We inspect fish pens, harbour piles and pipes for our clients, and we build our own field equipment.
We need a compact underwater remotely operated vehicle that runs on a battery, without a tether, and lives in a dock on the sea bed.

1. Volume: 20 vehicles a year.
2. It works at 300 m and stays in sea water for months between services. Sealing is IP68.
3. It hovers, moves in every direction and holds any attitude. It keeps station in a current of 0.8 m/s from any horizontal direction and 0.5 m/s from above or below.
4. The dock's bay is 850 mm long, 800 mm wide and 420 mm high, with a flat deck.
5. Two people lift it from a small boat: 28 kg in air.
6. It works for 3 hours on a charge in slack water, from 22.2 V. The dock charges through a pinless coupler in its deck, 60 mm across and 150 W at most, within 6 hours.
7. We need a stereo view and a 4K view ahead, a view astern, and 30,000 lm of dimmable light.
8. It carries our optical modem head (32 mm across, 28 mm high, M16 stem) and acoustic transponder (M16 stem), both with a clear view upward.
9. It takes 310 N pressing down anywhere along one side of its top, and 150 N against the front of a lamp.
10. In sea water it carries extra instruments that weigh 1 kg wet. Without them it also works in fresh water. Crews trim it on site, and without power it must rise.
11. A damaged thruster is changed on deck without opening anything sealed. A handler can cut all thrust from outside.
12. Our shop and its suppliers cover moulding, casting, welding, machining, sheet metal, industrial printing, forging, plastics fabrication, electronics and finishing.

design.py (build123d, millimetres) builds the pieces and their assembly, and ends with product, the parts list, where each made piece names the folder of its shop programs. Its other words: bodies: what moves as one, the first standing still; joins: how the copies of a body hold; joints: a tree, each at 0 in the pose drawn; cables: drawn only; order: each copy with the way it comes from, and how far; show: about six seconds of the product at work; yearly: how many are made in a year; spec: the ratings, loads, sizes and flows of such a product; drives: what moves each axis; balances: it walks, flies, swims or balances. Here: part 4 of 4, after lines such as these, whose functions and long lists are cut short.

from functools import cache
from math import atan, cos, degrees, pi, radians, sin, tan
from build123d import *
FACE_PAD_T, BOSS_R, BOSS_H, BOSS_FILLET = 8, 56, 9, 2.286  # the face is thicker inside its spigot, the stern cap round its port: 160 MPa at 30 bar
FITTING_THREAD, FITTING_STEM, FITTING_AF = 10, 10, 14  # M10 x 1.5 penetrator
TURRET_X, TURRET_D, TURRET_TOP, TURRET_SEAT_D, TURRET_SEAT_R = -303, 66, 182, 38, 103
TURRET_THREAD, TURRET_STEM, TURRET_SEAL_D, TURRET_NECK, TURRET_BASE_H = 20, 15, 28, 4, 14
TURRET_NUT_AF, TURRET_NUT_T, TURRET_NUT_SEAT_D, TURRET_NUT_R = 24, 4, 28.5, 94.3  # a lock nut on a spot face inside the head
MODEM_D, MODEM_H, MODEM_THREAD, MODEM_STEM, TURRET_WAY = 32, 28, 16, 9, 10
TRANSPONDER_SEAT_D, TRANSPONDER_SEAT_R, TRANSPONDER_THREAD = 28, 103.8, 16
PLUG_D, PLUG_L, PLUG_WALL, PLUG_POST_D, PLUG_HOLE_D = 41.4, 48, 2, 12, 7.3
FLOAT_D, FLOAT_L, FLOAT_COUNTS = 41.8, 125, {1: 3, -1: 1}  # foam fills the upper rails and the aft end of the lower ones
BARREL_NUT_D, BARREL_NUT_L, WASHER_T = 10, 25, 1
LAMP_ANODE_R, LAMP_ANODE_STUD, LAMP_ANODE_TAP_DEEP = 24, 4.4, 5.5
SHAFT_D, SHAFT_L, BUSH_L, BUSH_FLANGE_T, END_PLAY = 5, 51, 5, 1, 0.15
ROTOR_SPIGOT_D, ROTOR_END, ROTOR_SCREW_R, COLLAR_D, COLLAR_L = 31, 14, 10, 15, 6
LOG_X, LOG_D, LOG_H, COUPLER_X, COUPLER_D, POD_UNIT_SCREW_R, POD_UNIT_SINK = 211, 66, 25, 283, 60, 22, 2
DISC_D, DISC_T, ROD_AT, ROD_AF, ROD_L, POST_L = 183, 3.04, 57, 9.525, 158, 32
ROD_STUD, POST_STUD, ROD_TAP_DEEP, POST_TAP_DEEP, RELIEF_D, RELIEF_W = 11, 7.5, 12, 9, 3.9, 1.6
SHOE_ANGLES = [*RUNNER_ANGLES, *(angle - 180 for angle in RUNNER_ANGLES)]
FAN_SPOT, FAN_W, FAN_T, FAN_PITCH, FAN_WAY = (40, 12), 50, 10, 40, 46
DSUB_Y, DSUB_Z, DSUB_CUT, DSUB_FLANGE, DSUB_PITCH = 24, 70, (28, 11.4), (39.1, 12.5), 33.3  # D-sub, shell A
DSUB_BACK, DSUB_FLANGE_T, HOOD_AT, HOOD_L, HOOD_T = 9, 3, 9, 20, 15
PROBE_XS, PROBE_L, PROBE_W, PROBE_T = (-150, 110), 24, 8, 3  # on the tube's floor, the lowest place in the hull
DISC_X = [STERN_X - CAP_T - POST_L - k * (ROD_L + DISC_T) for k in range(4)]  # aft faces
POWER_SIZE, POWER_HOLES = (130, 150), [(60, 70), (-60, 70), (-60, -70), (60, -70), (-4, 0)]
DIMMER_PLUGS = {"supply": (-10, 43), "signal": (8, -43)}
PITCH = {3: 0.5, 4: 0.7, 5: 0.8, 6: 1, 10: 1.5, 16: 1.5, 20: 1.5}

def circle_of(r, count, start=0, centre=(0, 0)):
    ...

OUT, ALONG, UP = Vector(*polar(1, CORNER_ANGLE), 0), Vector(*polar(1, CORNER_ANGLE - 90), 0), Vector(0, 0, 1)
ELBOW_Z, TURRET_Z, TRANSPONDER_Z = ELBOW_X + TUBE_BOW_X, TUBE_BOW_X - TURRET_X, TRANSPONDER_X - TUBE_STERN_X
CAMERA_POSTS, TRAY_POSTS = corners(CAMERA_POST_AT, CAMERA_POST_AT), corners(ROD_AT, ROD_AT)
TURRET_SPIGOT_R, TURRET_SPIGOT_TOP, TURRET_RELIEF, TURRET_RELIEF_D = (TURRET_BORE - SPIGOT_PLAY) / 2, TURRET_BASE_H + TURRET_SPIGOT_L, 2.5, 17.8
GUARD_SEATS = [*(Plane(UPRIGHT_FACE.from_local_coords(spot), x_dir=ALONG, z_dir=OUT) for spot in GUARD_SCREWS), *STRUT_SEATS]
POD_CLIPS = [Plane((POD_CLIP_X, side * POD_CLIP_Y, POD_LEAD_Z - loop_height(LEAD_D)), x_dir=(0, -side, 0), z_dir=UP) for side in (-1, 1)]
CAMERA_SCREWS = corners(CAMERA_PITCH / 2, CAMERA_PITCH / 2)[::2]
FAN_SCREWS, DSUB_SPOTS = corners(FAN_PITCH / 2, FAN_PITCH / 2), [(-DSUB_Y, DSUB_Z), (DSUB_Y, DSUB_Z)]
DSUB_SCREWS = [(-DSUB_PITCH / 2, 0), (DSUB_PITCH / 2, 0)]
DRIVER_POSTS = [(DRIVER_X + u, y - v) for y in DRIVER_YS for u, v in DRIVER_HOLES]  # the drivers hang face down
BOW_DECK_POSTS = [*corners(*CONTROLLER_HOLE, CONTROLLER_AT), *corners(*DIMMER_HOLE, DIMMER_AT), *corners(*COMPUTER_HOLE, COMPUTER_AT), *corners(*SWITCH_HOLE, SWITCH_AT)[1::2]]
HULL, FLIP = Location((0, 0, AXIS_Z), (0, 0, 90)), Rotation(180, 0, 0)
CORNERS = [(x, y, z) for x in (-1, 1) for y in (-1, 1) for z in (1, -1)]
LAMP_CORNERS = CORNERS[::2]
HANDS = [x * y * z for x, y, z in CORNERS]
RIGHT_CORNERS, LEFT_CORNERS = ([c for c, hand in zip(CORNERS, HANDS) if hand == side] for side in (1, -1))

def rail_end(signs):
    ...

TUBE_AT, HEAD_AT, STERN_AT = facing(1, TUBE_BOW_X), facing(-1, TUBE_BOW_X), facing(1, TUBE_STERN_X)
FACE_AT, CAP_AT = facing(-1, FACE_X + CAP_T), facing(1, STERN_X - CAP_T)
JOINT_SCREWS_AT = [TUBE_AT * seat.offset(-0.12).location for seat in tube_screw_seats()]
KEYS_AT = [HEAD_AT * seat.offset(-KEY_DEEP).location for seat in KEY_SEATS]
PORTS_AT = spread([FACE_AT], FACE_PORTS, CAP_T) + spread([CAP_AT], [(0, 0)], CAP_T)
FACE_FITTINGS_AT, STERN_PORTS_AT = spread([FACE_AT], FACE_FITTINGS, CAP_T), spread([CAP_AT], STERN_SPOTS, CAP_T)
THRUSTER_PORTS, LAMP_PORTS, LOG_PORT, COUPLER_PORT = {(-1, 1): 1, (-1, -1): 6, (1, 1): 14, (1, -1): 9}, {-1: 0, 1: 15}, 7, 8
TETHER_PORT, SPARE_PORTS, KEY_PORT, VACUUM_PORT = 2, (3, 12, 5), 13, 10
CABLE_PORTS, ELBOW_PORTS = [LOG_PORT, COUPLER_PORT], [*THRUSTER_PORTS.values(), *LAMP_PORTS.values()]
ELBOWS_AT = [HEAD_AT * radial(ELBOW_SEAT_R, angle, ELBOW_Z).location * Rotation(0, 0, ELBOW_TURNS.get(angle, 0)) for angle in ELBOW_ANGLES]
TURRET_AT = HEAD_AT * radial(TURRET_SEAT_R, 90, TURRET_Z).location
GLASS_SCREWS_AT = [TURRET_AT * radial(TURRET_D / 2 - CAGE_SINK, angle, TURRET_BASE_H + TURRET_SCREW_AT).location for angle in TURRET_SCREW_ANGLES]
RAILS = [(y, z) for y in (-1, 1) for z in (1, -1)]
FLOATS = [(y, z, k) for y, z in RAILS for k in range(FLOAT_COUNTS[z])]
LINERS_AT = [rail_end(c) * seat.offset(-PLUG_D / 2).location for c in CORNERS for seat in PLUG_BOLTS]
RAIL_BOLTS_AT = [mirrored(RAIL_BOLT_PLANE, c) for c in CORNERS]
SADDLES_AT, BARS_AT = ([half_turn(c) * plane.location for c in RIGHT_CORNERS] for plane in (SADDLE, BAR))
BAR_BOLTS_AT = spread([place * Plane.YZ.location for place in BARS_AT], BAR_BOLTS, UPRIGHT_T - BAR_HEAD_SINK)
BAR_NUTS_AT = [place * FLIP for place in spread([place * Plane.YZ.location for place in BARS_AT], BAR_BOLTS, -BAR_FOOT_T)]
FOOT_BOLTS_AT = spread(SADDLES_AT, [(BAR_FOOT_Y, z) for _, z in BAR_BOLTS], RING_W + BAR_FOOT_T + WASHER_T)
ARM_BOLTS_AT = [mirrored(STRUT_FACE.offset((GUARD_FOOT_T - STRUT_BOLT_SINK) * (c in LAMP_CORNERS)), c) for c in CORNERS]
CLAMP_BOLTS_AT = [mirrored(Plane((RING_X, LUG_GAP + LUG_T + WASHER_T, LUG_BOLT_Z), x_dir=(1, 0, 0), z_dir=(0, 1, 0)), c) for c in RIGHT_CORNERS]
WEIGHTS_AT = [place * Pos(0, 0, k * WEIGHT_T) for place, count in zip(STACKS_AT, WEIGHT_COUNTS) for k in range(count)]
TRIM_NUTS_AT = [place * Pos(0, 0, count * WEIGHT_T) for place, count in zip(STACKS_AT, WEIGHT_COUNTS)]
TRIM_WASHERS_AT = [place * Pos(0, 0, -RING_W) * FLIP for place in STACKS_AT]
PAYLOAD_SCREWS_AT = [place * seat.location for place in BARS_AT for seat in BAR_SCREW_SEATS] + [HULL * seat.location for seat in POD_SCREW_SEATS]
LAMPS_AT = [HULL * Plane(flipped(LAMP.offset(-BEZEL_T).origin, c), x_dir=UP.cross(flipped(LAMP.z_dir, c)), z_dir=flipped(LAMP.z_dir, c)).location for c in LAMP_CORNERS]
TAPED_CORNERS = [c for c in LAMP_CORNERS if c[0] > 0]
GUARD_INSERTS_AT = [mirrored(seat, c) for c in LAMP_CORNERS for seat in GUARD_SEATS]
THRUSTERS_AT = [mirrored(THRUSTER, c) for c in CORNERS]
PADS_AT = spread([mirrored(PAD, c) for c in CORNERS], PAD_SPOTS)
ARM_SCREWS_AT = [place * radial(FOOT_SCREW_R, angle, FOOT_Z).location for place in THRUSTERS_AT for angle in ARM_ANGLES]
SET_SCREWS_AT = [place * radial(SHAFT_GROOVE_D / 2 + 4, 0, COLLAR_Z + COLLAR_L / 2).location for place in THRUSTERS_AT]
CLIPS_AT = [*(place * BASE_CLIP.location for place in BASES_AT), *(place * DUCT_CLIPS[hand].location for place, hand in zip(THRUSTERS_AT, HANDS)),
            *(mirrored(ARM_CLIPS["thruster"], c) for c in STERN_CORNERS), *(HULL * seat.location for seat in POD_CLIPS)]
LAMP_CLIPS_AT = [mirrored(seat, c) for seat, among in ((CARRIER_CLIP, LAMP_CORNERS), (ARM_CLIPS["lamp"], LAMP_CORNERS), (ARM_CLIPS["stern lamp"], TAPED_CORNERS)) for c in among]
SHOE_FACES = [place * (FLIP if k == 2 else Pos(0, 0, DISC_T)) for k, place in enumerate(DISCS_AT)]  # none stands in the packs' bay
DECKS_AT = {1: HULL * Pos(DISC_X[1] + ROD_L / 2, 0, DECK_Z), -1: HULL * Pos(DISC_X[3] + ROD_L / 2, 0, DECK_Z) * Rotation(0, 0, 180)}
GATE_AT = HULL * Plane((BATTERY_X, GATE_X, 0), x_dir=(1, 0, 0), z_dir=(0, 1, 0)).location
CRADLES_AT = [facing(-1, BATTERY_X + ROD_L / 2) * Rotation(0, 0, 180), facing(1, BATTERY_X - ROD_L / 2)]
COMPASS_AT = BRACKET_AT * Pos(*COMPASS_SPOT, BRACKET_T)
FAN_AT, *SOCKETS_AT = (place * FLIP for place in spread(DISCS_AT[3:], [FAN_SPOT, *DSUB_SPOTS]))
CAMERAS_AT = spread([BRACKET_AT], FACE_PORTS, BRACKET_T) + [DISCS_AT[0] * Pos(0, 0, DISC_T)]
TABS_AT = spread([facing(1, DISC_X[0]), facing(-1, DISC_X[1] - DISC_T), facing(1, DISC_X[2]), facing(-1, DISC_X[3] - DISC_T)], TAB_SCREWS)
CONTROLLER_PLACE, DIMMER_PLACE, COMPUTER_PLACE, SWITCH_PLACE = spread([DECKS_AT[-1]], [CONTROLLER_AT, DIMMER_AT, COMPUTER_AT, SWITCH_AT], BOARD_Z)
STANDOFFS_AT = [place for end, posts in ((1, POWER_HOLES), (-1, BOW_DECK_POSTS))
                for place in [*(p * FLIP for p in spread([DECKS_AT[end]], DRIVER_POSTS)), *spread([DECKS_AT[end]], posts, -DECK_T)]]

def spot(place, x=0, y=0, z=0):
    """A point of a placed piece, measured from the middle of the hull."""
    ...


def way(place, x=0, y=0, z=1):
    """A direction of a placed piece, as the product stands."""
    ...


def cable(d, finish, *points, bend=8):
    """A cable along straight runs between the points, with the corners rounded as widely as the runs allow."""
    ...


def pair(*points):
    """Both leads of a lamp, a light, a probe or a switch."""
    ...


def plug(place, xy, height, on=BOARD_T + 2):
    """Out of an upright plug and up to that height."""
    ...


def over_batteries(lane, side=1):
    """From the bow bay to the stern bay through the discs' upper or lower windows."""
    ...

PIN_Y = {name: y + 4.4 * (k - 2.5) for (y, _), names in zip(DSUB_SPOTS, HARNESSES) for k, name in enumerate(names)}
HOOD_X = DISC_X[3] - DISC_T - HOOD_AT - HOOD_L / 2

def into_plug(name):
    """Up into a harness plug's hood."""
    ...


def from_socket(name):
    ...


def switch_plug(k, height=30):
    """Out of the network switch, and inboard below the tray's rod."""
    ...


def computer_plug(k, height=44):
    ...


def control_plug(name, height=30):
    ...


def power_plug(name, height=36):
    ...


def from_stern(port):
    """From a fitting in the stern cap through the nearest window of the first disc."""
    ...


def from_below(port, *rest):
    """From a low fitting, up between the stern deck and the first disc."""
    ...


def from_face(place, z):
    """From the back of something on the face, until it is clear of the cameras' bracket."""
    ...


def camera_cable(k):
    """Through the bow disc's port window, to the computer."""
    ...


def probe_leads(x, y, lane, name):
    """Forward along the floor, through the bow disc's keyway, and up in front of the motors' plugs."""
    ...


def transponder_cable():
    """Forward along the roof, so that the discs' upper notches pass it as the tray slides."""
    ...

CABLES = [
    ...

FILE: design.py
    cable(2, "red plastic", *switch_plug(0), *over_batteries(8), *power_plug("switch", 58)[::-1]),
    cable(2.5, "red plastic", *control_plug("supply", 58), *over_batteries(2), *power_plug("controller", 58)[::-1]),
    cable(2, "grey plastic", *control_plug("lamps"), *plug(DIMMER_PLACE, DIMMER_PLUGS["signal"], 30)[::-1]),
    cable(2, "grey plastic", *control_plug("computer", 36), *computer_plug(1, 36)[::-1]),
    cable(2.5, "blue plastic", *switch_plug(1)[:2], *computer_plug(2, 30)[::-1]),
    *[camera_cable(k) for k in range(3)],
    *[c for place, name in zip(FACE_FITTINGS_AT, ("port light", "starboard light", "port laser", "starboard laser"))
      for c in (*pair(*from_face(place, -FITTING_STEM), *into_plug(name)), *pair(*from_socket(name), *control_plug(name)[::-1]))],
    *[cable(2.5, "grey plastic", *from_face(place, z), *into_plug(name)) for place, z, name in ((FACE_FITTINGS_AT[4], -FITTING_STEM, "depth"), (COMPASS_AT, 0, "compass"))],
    transponder_cable(),
    *[cable(2.5, "grey plastic", *from_socket(name), *control_plug(name)[::-1]) for name in ("depth", "compass", "transponder")],
    cable(3, "blue plastic", spot(TURRET_AT, z=TURRET_SPIGOT_TOP - MODEM_STEM), (TURRET_X, 0, 80), (HOOD_X - HOOD_L / 2, PIN_Y["modem"], DSUB_Z + 4)),
    cable(2, "red plastic", spot(TURRET_AT, 0, -3, TURRET_SPIGOT_TOP - MODEM_STEM), (TURRET_X, 3, 80), (HOOD_X - HOOD_L / 2, PIN_Y["modem"] + 3, DSUB_Z + 4)),
    cable(3, "blue plastic", *from_socket("modem"), *switch_plug(2)[::-1]),
    cable(2, "red plastic", *(p - UP * 3 for p in from_socket("modem")), *over_batteries(7), *power_plug("modem", 50)[::-1]),
    cable(2, "red plastic", *power_plug("stern camera", 12), (DISC_X[0] - 10, -4, 4), spot(CAMERAS_AT[3], -4, 4)),
    *pair(spot(FAN_AT), spot(FAN_AT, z=-14), (DISC_X[3] + 24, 10, 24), *control_plug("fan", 24)[::-1]),
    cable(2.5, "blue plastic", *switch_plug(3), *over_batteries(17), (DISC_X[0] - 30, 0, 40), (DISC_X[0] - 18, 0, 0), spot(CAMERAS_AT[3])),
    *pair(*from_stern(KEY_PORT), *power_plug("key")[::-1]),
    cable(2.5, "blue plastic", *switch_plug(4), *over_batteries(16), *from_stern(TETHER_PORT)[::-1]),
    cable(2, "red plastic", *from_below(LOG_PORT, *power_plug("log", 26)[::-1])),
    cable(2.5, "red plastic", *from_below(COUPLER_PORT, *power_plug("charge", 26)[::-1])),
    *[cable(2, "blue plastic", *from_below(port, *over_batteries(lane)[::-1], *switch_plug(k)[::-1])) for port, lane, k in ((LOG_PORT, 13, 5), (COUPLER_PORT, 18, 6))],
    *[cable(2, "red plastic", *from_stern(port), *power_plug(f"spare {k + 1}")[::-1]) for k, port in enumerate(SPARE_PORTS[:2])],
    *[cable(2, "blue plastic", *switch_plug(7 + k), *over_batteries(22 + 5 * k), *from_stern(port)[::-1]) for k, port in enumerate(SPARE_PORTS[:2])],
    cable(2, "red plastic", *from_below(SPARE_PORTS[2], *power_plug("spare 3", 26)[::-1])),
    cable(2, "grey plastic", *from_below(SPARE_PORTS[2], *over_batteries(12)[::-1], *control_plug("spare", 38)[::-1])),
    *probe_leads(PROBE_XS[0], 0, -1.5, "bow leak"), *probe_leads(PROBE_XS[1], PROBE_W - 1, 1.5, "stern leak"),
]


# ================================================================ order of assembly
def named(piece, count, batch=0):
    """The copies of a piece that belong to one thruster, lamp or end."""
    return [f"{piece}-{batch * count + k + 1}" for k in range(count)]


def one(piece, k=0):
    return f"{piece}-{k + 1}"


def put(names, place=None, travel=30, side=1):
    """A step that brings the copies along the z axis of that place."""
    step = {"put": [names] if isinstance(names, str) else names}
    return step if place is None else {**step, "from": way(place, z=side), "travel": travel}


def each(names, places, travel=30):
    return [put(name, place, travel) for name, place in zip(names, places)]


def handed(piece, signs, among=CORNERS):
    side = RIGHT_CORNERS if signs in RIGHT_CORNERS else LEFT_CORNERS
    return one(f"{'Right' if side is RIGHT_CORNERS else 'Left'} {piece}", [c for c in among if c in side].index(signs))


def clip_steps(*numbers, lamp=False):
    """Each clip is opened, put round its cable and screwed shut."""
    piece, places, first = ("Lamp cable clip", LAMP_CLIPS_AT, len(CLIPS_AT)) if lamp else ("Cable clip", CLIPS_AT, 0)
    return [step for k in numbers for step in (put(one(piece, k), places[k], 8), put(one("Clip screw", first + k), places[k], 12))]


def shoe_steps(k):
    count = len(SHOE_ANGLES)
    return [put(named("Disc shoe", count, k), SHOE_FACES[k], 10), put(named("Shoe screw", count, k), SHOE_FACES[k], 15, -1)]


def rotor(k):
    return [*(one(piece, k) for piece in ("Rotor hub", "Shaft", "Magnet ring", "Collar", "Collar screw", "Tail cone")), handed("propeller", CORNERS[k]), *named("Propeller screw", 2, k)]


def thruster_steps(k):
    at = THRUSTERS_AT[k]
    return [{"group": f"rotor {k + 1}", "steps": [put(one("Rotor hub", k)), put(one("Shaft", k), at, 55), put(one("Magnet ring", k), at, 55, -1)]},
            {"group": f"duct {k + 1}", "steps": [put(one("Duct", k)), put(named("Pad insert", 4, k), PADS_AT[4 * k], 10)]},
            {"group": f"thruster {k + 1}", "steps": [
                put(one("Motor base", k)), put(one("Stator", k), at), put(one("Bush", 2 * k), at, 10, -1), put(one("Bush", 2 * k + 1), at, 10), *clip_steps(k),
                put(f"@rotor {k + 1}", at, 50), put(one("Thrust washer", k), at, 15, -1), put(one("Collar", k), at, 15, -1), put(one("Collar screw", k), SET_SCREWS_AT[k], 10),
                put(handed("propeller", CORNERS[k]), at, 35), put(one("Tail cone", k), at, 10), put(named("Propeller screw", 2, k), at, 40),
                put(one("Nose cone", k), at, 15, -1), put(named("Nose screw", 2, k), at, 50, -1), put(f"@duct {k + 1}", at, 70),
                *each(named("Arm screw", 4, k), ARM_SCREWS_AT[4 * k:], 20), *clip_steps(len(CORNERS) + k)]}]


def lamp_steps(k):
    at = LAMPS_AT[k]
    return {"group": f"lamp {k + 1}", "steps": [
        put(one("Lamp body", k)), put([one("Lamp penetrator", k), one("Lamp anode", k)], at, 15, -1),
        put(one("Thermal pad", k), at), put(one("LED array", k), at), put(one("Reflector", k), at), put(named("Reflector screw", 2, k), at),
        put(one("Lamp seal", k), at), put(one("Lamp glass", k), at), put(one("Lamp gasket", k), at), put(one("Lamp bezel", k), at), put(named("Bezel screw", 6, k), at)]}


def side_steps(side):
    """A side frame: two rails with their carriers, tied by two bars and two saddles, then its four thrusters and two lamps."""
    steps, own, frame = [], [k for k, c in enumerate(CORNERS) if c[1] == side], []
    for z in (1, -1):
        half = [put(one("Rail", RAILS.index((side, z)))),
                *[put(one("Float", FLOATS.index((side, z, k))), CAP_AT, PLUG_L + (k + 1) * FLOAT_L + 10) for k in reversed(range(FLOAT_COUNTS[z]))]]
        for k in (k for k in own if CORNERS[k][2] == z):
            end = rail_end(CORNERS[k])
            half += [put(one("Rail plug", k), end, 55), *each(named("Bolt liner", 2, k), LINERS_AT[2 * k:], 50), put(handed("carrier", CORNERS[k]), end, 80),
                     put(one("Rail bolt", k), RAIL_BOLTS_AT[k], 60), put(one("Rail nut", k), RAIL_BOLTS_AT[k], 12, -1)]
        steps.append({"group": f"rail {side} {z}", "steps": half})
    frame += [put(f"@rail {side} -1"), put(f"@rail {side} 1", HULL, 30)]
    for k in (k for k, c in enumerate(RIGHT_CORNERS) if c[1] == side):
        steps.append({"group": f"saddle {k + 1}", "steps": [put(one("Saddle", k)), put(named("Barrel nut", 3, k), SADDLES_AT[k])]})
        steps.append({"group": f"bar {k + 1}", "steps": [put(one("Bar", k)), put(named("Payload screw", 3, k), PAYLOAD_SCREWS_AT[3 * k], 20)]})
        frame += [put(f"@bar {k + 1}", BAR_NUTS_AT[2 * k]), put(named("Bar nut", 2, k), BAR_NUTS_AT[2 * k], 15), put(named("Bar bolt", 2, k), BAR_BOLTS_AT[2 * k], 30),
                  {"put": [f"@saddle {k + 1}"], "from": way(SADDLES_AT[k], -1, 0, 0), "travel": 80},
                  put(named("Foot washer", 2, k), FOOT_BOLTS_AT[2 * k], 20), put(named("Foot bolt", 2, k), FOOT_BOLTS_AT[2 * k], 55),
                  put(named("Foot washer", 2, 4 + k), FOOT_BOLTS_AT[2 * k], 20, -1), put(named("Foot nut", 2, k), FOOT_BOLTS_AT[2 * k], 20, -1)]
    for k in own:
        steps += thruster_steps(k)
        frame += [{"put": [f"@thruster {k + 1}"], "path": [way(THRUSTERS_AT[k], -8, 0, 0), way(THRUSTERS_AT[k], z=150)]}, put(named("Pad screw", 4, k), PADS_AT[4 * k], 25)]
    for k in (k for k, c in enumerate(LAMP_CORNERS) if c[1] == side):
        steps.append(lamp_steps(k))
        count = len(GUARD_SEATS)
        seats = GUARD_INSERTS_AT[count * k:]
        frame += [*each(named("Guard insert", count, k), seats, 10), put(handed("lamp guard", LAMP_CORNERS[k], LAMP_CORNERS), seats[0]), *each(named("Guard screw", count, k), seats, 22),
                  put(f"@lamp {k + 1}", LAMPS_AT[k], 60), put([*named("Lamp screw", 2, k), *named("Lamp bolt", 2, k)], LAMPS_AT[k], 30),
                  put(named("Lamp washer", 2, k), LAMPS_AT[k], 15, -1), put(named("Lamp nut", 2, k), LAMPS_AT[k], 15, -1), *clip_steps(k, lamp=True)]
        if LAMP_CORNERS[k] in TAPED_CORNERS:
            frame.append({"put": [one("Guard tape", TAPED_CORNERS.index(LAMP_CORNERS[k]))], "in_place": "wound"})
    frame.append(put([one("Arm bolt", k) for k in own], ARM_BOLTS_AT[own[0]], 90))
    return [*steps, {"group": f"side {side}", "steps": frame}]


def port_steps(k, glass):
    at = PORTS_AT[k]
    return [put(one("Port seal", k), at), put(glass, at), put(one("Port ring", k), at, 40), put(named("Port screw", 6, k), at)]

def deck_steps(end):
    """Standoffs and nuts are pressed in, then the drivers go below and the other boards above."""
    at, k, below = DECKS_AT[end], 0 if end > 0 else 1, len(DRIVER_POSTS)
    first, above = k * (below + len(POWER_HOLES)), len(POWER_HOLES if end > 0 else BOW_DECK_POSTS)
    under, over = ([[one(piece, first + i) for i in span] for piece in ("Standoff", "Board screw")] for span in (range(below), range(below, below + above)))
    boards = ["Power board-1"] if end > 0 else ["Controller board-1", "Lamp driver-1", "Vision computer-1", "Network switch-1"]
    return {"group": f"deck {end}", "steps": [
        put("Stern deck-1" if end > 0 else "Bow deck-1"), put(under[0], at, 12), put(over[0], at, 12, -1),
        *[put(named("Deck nut", 2, i), TABS_AT[2 * i], 6, -1) for i in (2 * k, 2 * k + 1)],
        put(named("Motor driver", 4, k), at, 20, -1), put(under[1], at, 15, -1), put(named("Gap pad", 2, k), at), put(boards, at, 40), put(over[1], at, 15)]}


GATE_INSERTS = [[one("Gate insert", k) for k in pair] for pair in ((0, 3), (1, 2))]
ORDER = [
    {"group": "cameras", "steps": [put("Camera bracket-1"), put("Grommet-1", FACE_AT, 12), put([*named("Stereo camera", 2), "Main camera-1", "Compass-1"], FACE_AT), put(named("Camera screw", 8), FACE_AT, 20, -1)]},
    {"group": "face", "steps": [
        put("Face plate-1"), *[put(seal, FACE_AT, 30, -1) for seal in named("Cap seal", 2)], put("Cap dowel-1", FACE_AT, 30, -1),
        put(["Port light-1", "Starboard light-1", *named("Laser scaler", 2), "Depth sensor-1"], FACE_AT),
        *port_steps(0, "Dome-1"), *port_steps(1, "Dome-2"), *port_steps(2, "Flat window-1"),
        put(named("Post", 4), FACE_AT, 30, -1), put("@cameras", FACE_AT, 60, -1), put(named("Post screw", 4), FACE_AT, 20, -1)]},
    deck_steps(1), deck_steps(-1),
    {"group": "stern bay", "steps": [put("Tray disc-1"), *shoe_steps(0), put("Stern camera-1", CAP_AT), put(named("Stern camera screw", 2), CAP_AT, 15, -1),
                                     put("@deck 1", CAP_AT, 20, -1), put(named("Deck screw", 2), CAP_AT, 15)]},
    {"group": "middle disc", "steps": [put("Tray disc-2"), *shoe_steps(1)]},
    {"group": "bow bay", "steps": [put("Tray disc-3"), *shoe_steps(2), put("@deck -1", CAP_AT, 20, -1), put(named("Deck screw", 2, 2), CAP_AT, 15)]},
    {"group": "bow disc", "steps": [put("Bow disc-1"), put(["Fan-1", *named("Tray socket", 2), *named("Motor socket", 4), "Desiccant-1"], FAN_AT),
                                    put([*named("Fan screw", 4), *named("Socket screw", 12)], FAN_AT, 15, -1), *shoe_steps(3)]},
    *[{"group": f"cradle {k + 1}", "steps": [put(one("Battery cradle", k)), put(inserts, GATE_AT, 10), *[put(named(pad, 2, k), CRADLES_AT[k]) for pad in ("End pad", "Cradle pad")]]}
      for k, inserts in enumerate(GATE_INSERTS)],
    {"group": "gate", "steps": [put("Battery gate-1"), put("Battery pad-1", GATE_AT, 10, -1)]},
    {"group": "tray", "steps": [
        put("Stern cap-1"), *[put(seal, CAP_AT, 30, -1) for seal in named("Cap seal", 2, 1)], put("Cap dowel-2", CAP_AT, 30, -1),
        put(named("Elbow connector", len(ELBOW_PORTS), 1), CAP_AT), put(named("Cable connector", len(CABLE_PORTS)), CAP_AT),
        put([*named("Bulkhead connector", 4), "Stop switch-1", "Vacuum plug-1"], CAP_AT), put(named("Anode", 2), CAP_AT), *port_steps(3, "Dome-3"),
        put(named("Post", 4, 1), CAP_AT, 30, -1), put("@stern bay", CAP_AT, 60, -1), put(named("Tray rod", 4), CAP_AT, 20, -1),
        put("@middle disc", CAP_AT, 20, -1), put(named("Deck screw", 2, 1), CAP_AT, 15, -1), put(named("Tray rod", 4, 1), CAP_AT, 20, -1),
        put("@cradle 1", CAP_AT, 170, -1), put("@cradle 2", CAP_AT, 40, -1),
        put("@bow bay", CAP_AT, 20, -1), put(named("Tray rod", 4, 2), CAP_AT, 20, -1), put("@bow disc", CAP_AT, 20, -1),
        put([*named("Deck screw", 2, 3), *named("Post screw", 4, 1)], CAP_AT, 20, -1),
        *[put(pack, GATE_AT, 170) for pack in named("Battery pack", 6)], put("@gate", GATE_AT), put(named("Gate screw", 4), GATE_AT)]},
    {"group": "head", "steps": [put("Camera head-1"), *[put(seal, HEAD_AT, 40, -1) for seal in named("Hull seal", 2)], *each(named("Frame dowel", 2), KEYS_AT, 10)]},
    {"group": "stern", "steps": [put("Stern barrel-1"), put("Tray key-1", HULL, 20), *[put(seal, STERN_AT, 40, -1) for seal in named("Hull seal", 2, 1)]]},
    {"group": "turret", "steps": [put("Turret base-1"), put("Optical modem-1", HULL, 15), put("Glass seal-1", HULL, 60), put("Turret glass-1", HULL, 70), put("Turret cage-1", HULL, 70),
                                  *each(named("Glass screw", 3), GLASS_SCREWS_AT, 20)]},
    {"group": "pod", "steps": [put("Belly pod-1"), put(["Velocity log-1", "Charging coupler-1"], HULL, 30, -1), put(named("Instrument screw", 6), HULL),
                               *each(named("Payload screw", 2, 6), PAYLOAD_SCREWS_AT[-2:], 20), *clip_steps(*range(len(CLIPS_AT))[-len(POD_CLIPS):])]},
    *side_steps(-1), *side_steps(1),
    put("Hull tube-1"), put([*named("Runner", 2), *named("Leak probe", 2)], HULL, 20), put("@head", HEAD_AT, 40), put("@stern", STERN_AT, 40), *each(named("Joint screw", 12), JOINT_SCREWS_AT, 15),
    *each(named("Elbow connector", 6), ELBOWS_AT, 15), put("Turret seal-1", HULL, 10), put("@turret", HULL, 20), put("Turret nut-1", HULL, 15, -1), put(["Transponder-1", "Transducer-1"], HULL, 15),
    put("@tray", CAP_AT, 545), put(named("Cap screw", 8, 1), CAP_AT), put([*named("Harness plug", 2), *named("Motor plug", 4)], FACE_AT, 100),
    put("@face", FACE_AT, 60), put(named("Cap screw", 8), FACE_AT),
    *[{"put": [f"@side {side}"], "from": way(HULL, 0, side, 0), "travel": 130} for side in (-1, 1)],
    *each(named("Clamp washer", 4), CLAMP_BOLTS_AT, 115), *each(named("Clamp bolt", 4), CLAMP_BOLTS_AT, 115),
    *clip_steps(*range(len(CLIPS_AT))[2 * len(CORNERS):-len(POD_CLIPS)]), *clip_steps(*range(len(LAMP_CORNERS), len(LAMP_CLIPS_AT)), lamp=True),
    put("@pod", HULL, 60, -1), put(named("Accessory bolt", 2), CAP_AT, 150),
    *[{"put": named(piece, 2), "path": [way(HULL, -80, 0, 0), way(HULL, z=-80)]} for piece in ("Accessory washer", "Accessory nut")],
    *each(named("Trim washer", 4), TRIM_WASHERS_AT, 15), *each(named("Trim bolt", 4), TRIM_WASHERS_AT, 100),
    *each(named("Trim weight", len(WEIGHTS_AT)), WEIGHTS_AT, 70), *each(named("Trim nut", 4), TRIM_NUTS_AT, 45),
]

# ================================================================ product
PROPELLERS = [" ".join((("bow", "stern")[x > 0], ("port", "starboard")[y > 0], ("lower", "upper")[z > 0], "propeller")) for x, y, z in CORNERS]
RATED_TORQUE, PEAK_TORQUE, TOP_RPM, THRUST = 0.5, 0.65, 3300, 50  # N m at 12 A and 16 A; the propeller takes about 0.4 at full speed


def manoeuvres(*mixes, turns=3):
    """Each mix says whether a corner's thruster throws water out of its tail (1) or its nose (-1); mirrored propellers turn the other way for it."""
    angles, steps = [0] * len(CORNERS), []
    for mix in mixes:
        angles = [angle - 360 * turns * hand * mix(*corner) for angle, hand, corner in zip(angles, HANDS, CORNERS)]
        steps.append({"move": dict(zip(PROPELLERS, angles)), "seconds": 1, "steady": True})
    return steps


def made(name, material, finish, **more):
    return name, {"folder": name.lower().replace(" ", "_"), "material": material, "finish": finish, **more}


def bought(name, what, finish="stainless steel", **more):
    return name, {"bought": what, "finish": finish, **more}


def thread(d, start, end, male=False):
    return {"male": male, "d": d, "pitch": PITCH[d], "from": list(start), "to": list(end)}


def hull_fitting(name, what, finish, grams):
    return bought(name, what, finish, material="aluminium 6061-T6", grams=grams, threads=[thread(FITTING_THREAD, (0, 0, 0), (0, 0, -FITTING_STEM), True)])


ALLOY, SHEET, ANODISED, BLACK = "aluminium 6061-T6", "aluminium 5052-H32", "black anodised", "black plastic"
CAMERA_THREADS = [thread(3, (x, y, 0), (x, y, 7)) for x, y in CAMERA_SCREWS]
POD_THREADS = [thread(3, (x, y, 0), (x, y, -7)) for x, y in circle_of(POD_UNIT_SCREW_R, 3, 30)]
MOTOR = "frameless brushless motor 34 x 20, potted stator and rotor with coated magnets, 24 V 250 W"
DSUB = "D-sub connector DA-26, plug and socket with hood, latch and coding pin, 5 A a pin"
POWER_DSUB = "D-sub power connector 3W3, plug and socket with hood, latch and coding pin, snap-in crimp contacts of 20 A"
USBL = "USBL acoustic transponder 5 V 3 W, 1000 m, M16 stem with O-ring"

product = {
    "name": "Resident hovering underwater inspection vehicle",
    "yearly": 20,
    "pieces": dict([
        made("Hull tube", ALLOY, "#f0c419 paint"),
        *[made(name, ALLOY, ANODISED) for name in ("Stern barrel", "Port ring", "Rail", "Lamp body", "Lamp bezel", "Camera bracket")],
        made("Camera head", ALLOY, ANODISED, threads=[thread(TURRET_THREAD, (0, TURRET_SEAT_R, TURRET_Z), (0, TURRET_NUT_R, TURRET_Z))]),
        made("Turret base", ALLOY, ANODISED, threads=[thread(TURRET_THREAD, (0, 0, 0), (0, 0, -TURRET_STEM), True)]),
        *[made(name, ALLOY, ANODISED, threads=[thread(5, (x, y, z), (x, y, z + POST_TAP_DEEP)) for x, y in posts])
          for name, posts, z in (("Face plate", CAMERA_POSTS, -FACE_PAD_T), ("Stern cap", TRAY_POSTS, 0))],
        *[made(name, ALLOY, "aluminium", threads=[thread(5, (0, 0, 0), (0, 0, -tip), True), thread(5, (0, 0, length), (0, 0, length - ROD_TAP_DEEP))])
          for name, length, tip in (("Post", POST_L, POST_STUD), ("Tray rod", ROD_L, ROD_STUD))],
        *[made(name, SHEET, "aluminium") for name in ("Tray disc", "Bow disc", "Stern deck", "Bow deck", "Battery gate", "Reflector")],
        *[made(name, "acrylic", "clear") for name in ("Dome", "Flat window", "Turret glass")],
        *[made(name, "PA12", BLACK) for name in ("Right carrier", "Left carrier", "Bar", "Rail plug", "Right lamp guard", "Left lamp guard", "Belly pod", "Turret cage", "Duct", "Motor base", "Nose cone", "Tail cone", "Battery cradle", "Runner", "Tray key", "Disc shoe")],
        *[made(name, "PA12", "#d9b24a plastic") for name in ("Right propeller", "Left propeller")],
        made("Saddle", "HDPE", BLACK),
        *[made(name, "stainless steel 316", "stainless steel") for name in ("Shaft", "Rotor hub", "Trim weight")],
        *[made(name, "FR4", "green plastic") for name in ("Motor driver", "Power board", "Controller board", "Lamp driver")],
        # Screws, nuts, washers, inserts and pins are A4 stainless. Screws on rotors and in barrel nuts have a locking patch,
        # and wet screws in aluminium are set in jointing compound; they are named by size alone
        *[bought(name, size) for name, size in (
            ("Joint screw", "ISO10642 M4x8"), ("Cap screw", "ISO4762 M4x25"), ("Port screw", "ISO7380 M3x12"), ("Glass screw", "ISO7380 M3x16"),
            ("Rail bolt", "ISO7380 M5x55"), ("Bar bolt", "ISO4762 M5x25"), ("Foot bolt", "ISO4762 M5x45"), ("Arm bolt", "ISO4762 M5x80"), ("Clamp bolt", "ISO4762 M5x35"),
            ("Accessory bolt", "ISO4762 M5x45"), ("Instrument screw", "ISO4762 M3x8"), ("Trim bolt", "ISO4017 M5x70"), ("Trim nut", "ISO7040 M5"),
            ("Lamp bolt", "ISO7380 M4x25"), ("Lamp nut", "ISO10511 M4"), ("Fan screw", "ISO4762 M3x8"), ("Socket screw", "ISO4762 M3x6"),
            ("Foot washer", "ISO7089 M5"), ("Clamp washer", "ISO7089 M5"), ("Accessory washer", "ISO7089 M5"), ("Trim washer", "ISO7089 M5"),
            ("Rail nut", "ISO7040 M5"), ("Bar nut", "ISO7040 M5"), ("Foot nut", "ISO7040 M5"), ("Accessory nut", "ISO7040 M5"),
            ("Guard insert", "INSERT M4x6"), ("Guard screw", "ISO7380 M4x16"), ("Reflector screw", "ISO7380 M3x6"), ("Bezel screw", "ISO7380 M3x10"), ("Lamp screw", "TAPPING 4.2x13"),
            ("Collar screw", "ISO4026 M3x4"), ("Propeller screw", "ISO4762 M3x14"), ("Nose screw", "TAPPING 2.9x13"), ("Arm screw", "TAPPING 2.9x9.5"),
            ("Clip screw", "TAPPING 2.9x9.5"), ("Shoe screw", "TAPPING 2.9x9.5"), ("Payload screw", "TAPPING 4.2x13"),
            ("Pad insert", "INSERT M3x5"), ("Pad screw", "ISO4762 M3x12"), ("Camera screw", "ISO4762 M3x8"), ("Stern camera screw", "ISO4762 M3x8"), ("Post screw", "ISO4762 M5x12"),
            ("Gate insert", "INSERT M3x5"), ("Gate screw", "ISO7380 M3x6"), ("Deck nut", "CLINCH M4"), ("Deck screw", "ISO7380 M4x8"), ("Standoff", "STANDOFF M3x8"), ("Board screw", "ISO7380 M3x6"))],
        # The large O-rings are stretched 1%. All are drawn round, though the cord of 3.5 is squeezed 20% and that of 2 is squeezed 25%
        *[bought(name, f"ORING {size}", "black rubber", material="rubber NBR") for name, size in (
            ("Hull seal", "200x3.5"), ("Cap seal", "180x3.5"), ("Port seal", "50x2"), ("Lamp seal", "59x2"), ("Turret seal", "26x2"), ("Glass seal", "36x2"))],
        bought("Stator", MOTOR, "dark grey plastic", grams=62),
        bought("Magnet ring", MOTOR, "dark grey paint", grams=46),
        bought("Bush", "flanged polymer plain bearing 5 x 7 x 5, for use under water", "#d8cfa8 plastic", material="acetal (POM)", grams=0.2),
        bought("Thrust washer", "grooved PPS thrust washer 15 x 5.3 x 2 with two flats, for use under water", "dark grey plastic", material="PPS-GF40", grams=0.5),
        bought("Cable clip", "nylon P-clip for a cable of 5.5, 8 wide, UV-stable", BLACK, material="PA6", grams=0.4),
        bought("Lamp cable clip", "nylon P-clip for a cable of 4.5, 8 wide, UV-stable", BLACK, material="PA6", grams=0.4),
        bought("Barrel nut", "barrel nut M5, 10 x 25, stainless A4", material="stainless steel 316", grams=14, threads=[thread(5, (-BARREL_NUT_D / 2, 0, 0), (BARREL_NUT_D / 2, 0, 0))]),
        bought("Frame dowel", "grooved pin ISO 8740 4 x 10, stainless A4", material="stainless steel 316", grams=1),
        bought("Cap dowel", "grooved pin ISO 8740 4 x 20, stainless A4", material="stainless steel 316", grams=2),
        bought("Lamp washer", "large washer ISO 7093 M4, stainless A4", material="stainless steel 316", grams=0.8),
        bought("Turret nut", "lock nut M20 x 1.5, 24 across flats, aluminium", "aluminium", material=ALLOY, grams=2, threads=[thread(TURRET_THREAD, (0, 0, 0), (0, 0, TURRET_NUT_T))]),
        bought("Bolt liner", "nylon insulating sleeve 7 x 5.3 x 44", "white plastic", material="PA6", grams=0.8),
        bought("Collar", "shaft collar 5 x 15 x 6 with a ground face, stainless A4", material="stainless steel 316", grams=7, threads=[thread(3, (COLLAR_D / 2, 0, COLLAR_L / 2), (SHAFT_D / 2, 0, COLLAR_L / 2))]),
        bought("LED array", "chip-on-board LED 28 x 28, 18 V 54 W, 8500 lm", "#f2b33d plastic", grams=4),
        bought("Thermal pad", "self-adhesive thermal pad 28 x 28 x 1, 6 W/mK", "grey rubber", material="silicone", grams=2),
        bought("Gap pad", "self-adhesive thermal gap pad 24 x 70 x 6.5, 2 W/mK", "grey rubber", material="silicone", grams=22),
        bought("Battery pad", "self-adhesive EPDM foam 100 x 70 x 10", "black rubber", material="foam", grams=9),
        bought("Cradle pad", "self-adhesive EPDM foam strip 134 x 14 x 6", "black rubber", material="foam", grams=1.5),
        bought("End pad", "self-adhesive EPDM foam strip 134 x 8 x 3", "black rubber", material="foam", grams=0.5),
        bought("Lamp gasket", "flat gasket 70 x 62 x 3, EPDM 70 Shore A", "black rubber", material="rubber EPDM", grams=3),
        bought("Guard tape", "self-adhesive rubber tape 15 wide", "#d9b24a plastic", material="rubber EPDM", grams=1),
        bought("Float", "closed-cell PVC buoyancy foam rod 41.8 x 125, 250 kg/m3, 300 m", "#d8cfa8 plastic", material="foam", grams=43),
        bought("Grommet", "cable grommet 7 for a 12 hole", "black rubber", material="rubber NBR", grams=1),
        bought("Lamp glass", "toughened borosilicate sight glass 70 x 15, 40 bar", "clear", material="glass", grams=129),
        hull_fitting("Cable connector", "bulkhead connector M10 with O-ring and cable plug, 20 A a pin, 1000 m", ANODISED, 16),
        hull_fitting("Lamp penetrator", "cable penetrator M10 with O-ring, 1000 m", ANODISED, 9),
        hull_fitting("Elbow connector", "bulkhead connector M10 with O-ring and swivelling right-angle cable plug, 20 A a pin, 1000 m", ANODISED, 16),
        hull_fitting("Bulkhead connector", "wet-mate bulkhead connector M10, 8 pins, with O-ring and dummy plug", "black rubber", 24),
        hull_fitting("Stop switch", "magnetic bulkhead switch M10 with O-ring and pull-off magnet, 30 V 0.5 A", "red plastic", 16),
        hull_fitting("Vacuum plug", "vacuum and relief valve M10 with O-ring", ANODISED, 10),
        hull_fitting("Port light", "bulkhead indicator LED M10 with O-ring, red, 5 V 20 mA", "red plastic", 6),
        hull_fitting("Starboard light", "bulkhead indicator LED M10 with O-ring, green, 5 V 20 mA", "green plastic", 6),
        hull_fitting("Laser scaler", "bulkhead laser pointer M10 with O-ring, 5 V 40 mA", "stainless steel", 10),
        hull_fitting("Depth sensor", "pressure sensor 30 bar, I2C, 3.3 V, M10 with O-ring", "stainless steel", 10),
        bought("Anode", "zinc button anode 20 x 12 with M6 stud", "zinc", material="zinc", grams=25, threads=[thread(6, (0, 0, 0), (0, 0, -7.5), True)]),
        bought("Lamp anode", "zinc button anode 12 x 8 with M4 stud", "zinc", material="zinc", grams=6, threads=[thread(4, (0, 0, 0), (0, 0, -LAMP_ANODE_STUD), True)]),
        bought("Optical modem", "optical modem head 10 Mbit/s, 12 V 5 W, M16 stem", BLACK, grams=60, threads=[thread(MODEM_THREAD, (0, 0, 0), (0, 0, -MODEM_STEM), True)]),
        bought("Transponder", USBL, ANODISED, grams=260, threads=[thread(TRANSPONDER_THREAD, (0, 0, 0), (0, 0, -9), True)]),
        bought("Transducer", USBL, "#f3ecd2 plastic", grams=60),
        bought("Velocity log", "Doppler velocity log 66 x 25, 10 to 30 V, 4 W, 300 m", ANODISED, grams=170, threads=POD_THREADS),
        bought("Charging coupler", "pinless subsea coupler 150 W, 100 Mbit/s, with 25.2 V charger", "dark grey plastic", grams=220, threads=POD_THREADS),
        bought("Stereo camera", "machine vision camera 29 x 29 with wide lens, USB 5 V 2 W", BLACK, grams=65, threads=CAMERA_THREADS),
        bought("Main camera", "4K camera 40 x 40 with lens, USB 5 V 4 W", BLACK, grams=130, threads=CAMERA_THREADS),
        bought("Stern camera", "network camera 29 x 29 with wide lens, 12 V 3 W", BLACK, grams=65, threads=CAMERA_THREADS),
        bought("Compass", "three-axis compass module, I2C, 3.3 V", BLACK, grams=8, threads=CAMERA_THREADS),
        bought("Fan", "axial fan 50 x 50 x 10 with M3 inserts, 5 V 0.7 W", BLACK, grams=18, threads=[thread(3, (x, y, 0), (x, y, FAN_T)) for x, y in FAN_SCREWS]),
        bought("Tray socket", DSUB, "zinc steel", grams=9, threads=[thread(3, (x, y, 0), (x, y, DSUB_FLANGE_T)) for x, y in DSUB_SCREWS]),
        bought("Harness plug", DSUB, "dark grey plastic", grams=16),
        bought("Motor socket", POWER_DSUB, "zinc steel", grams=11, threads=[thread(3, (x, y, 0), (x, y, DSUB_FLANGE_T)) for x, y in DSUB_SCREWS]),
        bought("Motor plug", POWER_DSUB, "dark grey plastic", grams=16),
        bought("Battery pack", "lithium polymer battery 22.2 V 4.5 Ah 100 Wh, with protection, balancer and thermistor", "blue plastic", grams=630),
        bought("Vision computer", "embedded vision computer with storage, heat sink and fan, 12 V 15 W", "dark grey paint", grams=165),
        bought("Network switch", "Ethernet switch module, 8 ports, 12 V 2 W", "dark grey plastic", grams=35),
        bought("Leak probe", "self-adhesive leak probe with 1 Mohm end-of-line resistor, 3.3 V", "blue plastic", grams=1),
        bought("Desiccant", "self-adhesive silica gel cartridge 15 g", "white plastic", grams=18),
    ]),
    "bodies": {"hull": [], **{name: rotor(k) for k, name in enumerate(PROPELLERS)}},
    "joins": [
        *[join for k in range(8) for join in (
            [one("Shaft", k), one("Rotor hub", k), "press"], [one("Magnet ring", k), one("Rotor hub", k), "glue"], [one("Stator", k), one("Motor base", k), "glue"],
            *([bush, one("Motor base", k), "press"] for bush in named("Bush", 2, k)), *([insert, one("Duct", k), "press"] for insert in named("Pad insert", 4, k)))],
        *[[insert, handed("carrier", corner), "press"] for k, corner in enumerate(LAMP_CORNERS) for insert in named("Guard insert", len(GUARD_SEATS), k)],
        *[[name, "Stern deck-1" if k < len(DRIVER_POSTS) + len(POWER_HOLES) else "Bow deck-1", "press"] for k, name in enumerate(named("Standoff", len(STANDOFFS_AT)))],
        *[[name, "Stern deck-1" if k < 4 else "Bow deck-1", "press"] for k, name in enumerate(named("Deck nut", 8))],
        *[[one("Float", k), one("Rail", RAILS.index((y, z))), "glue"] for k, (y, z, _) in enumerate(FLOATS)],
        *[[one("Thermal pad", k), one("Lamp body", k), "glue"] for k in range(4)],
        *[[dowel, "Camera head-1", "press"] for dowel in named("Frame dowel", 2)], ["Cap dowel-1", "Face plate-1", "press"], ["Cap dowel-2", "Stern cap-1", "press"],
        *[[name, "Hull tube-1", "glue"] for name in (*named("Runner", 2), *named("Leak probe", 2))], ["Tray key-1", "Stern barrel-1", "glue"],
        ["Desiccant-1", "Bow disc-1", "glue"], ["Battery pad-1", "Battery gate-1", "glue"],
        *[[pad, one("Battery cradle", k), "glue"] for k in range(2) for pad in (*named("Cradle pad", 2, k), *named("End pad", 2, k))],
        *[[one("Guard tape", k), handed("lamp guard", corner, LAMP_CORNERS), "glue"] for k, corner in enumerate(TAPED_CORNERS)],
        *[[insert, one("Battery cradle", k), "press"] for k, inserts in enumerate(GATE_INSERTS) for insert in inserts],
        *[[pad, deck, "glue"] for k, deck in enumerate(("Stern deck-1", "Bow deck-1")) for pad in named("Gap pad", 2, k)],
    ],
    "joints": [{"name": name, "type": "hinge", "on": "hull", "moves": name, "at": list(at.position), "axis": way(at)} for name, at in zip(PROPELLERS, THRUSTERS_AT)],
    "drives": [{"joint": name, "by": [one("Stator", k), one("Magnet ring", k)], "rated": RATED_TORQUE, "peak": PEAK_TORQUE, "speed": 6 * TOP_RPM, "brake": False} for k, name in enumerate(PROPELLERS)],
    # It hovers: in sea water it displaces 33.1 kg, cables and all, and floats level with 0.3 kg to spare. Weight acts 2 mm below buoyancy, so that it holds any attitude.
    # The trim weights give back 0.56 kg more, and come off for fresh water. For a payload that weighs 1 kg wet, each lower rail also takes a second float.
    "balances": True,
    "cables": CABLES,
    "order": ORDER,
    "show": [{"light": True, "seconds": 0.5}, *manoeuvres(lambda x, y, z: x, lambda x, y, z: y, lambda x, y, z: z, lambda x, y, z: x * y, lambda x, y, z: x * z, lambda x, y, z: y * z)],
    "spec": {"size": [None, 750, None], "grams": 28000, "volts": 22.2, "ip": 68, "run_hours": 3,
             "loads": [{"on": one("Motor base", k), "newtons": THRUST, "way": way(THRUSTERS_AT[k], z=-1)} for k in (0, 7)]
             + [{"on": "Rail-1", "newtons": 310, "way": [0, 0, -1]}, {"on": "Lamp bezel-1", "newtons": 150, "way": way(LAMPS_AT[0], z=-1)}]},
}
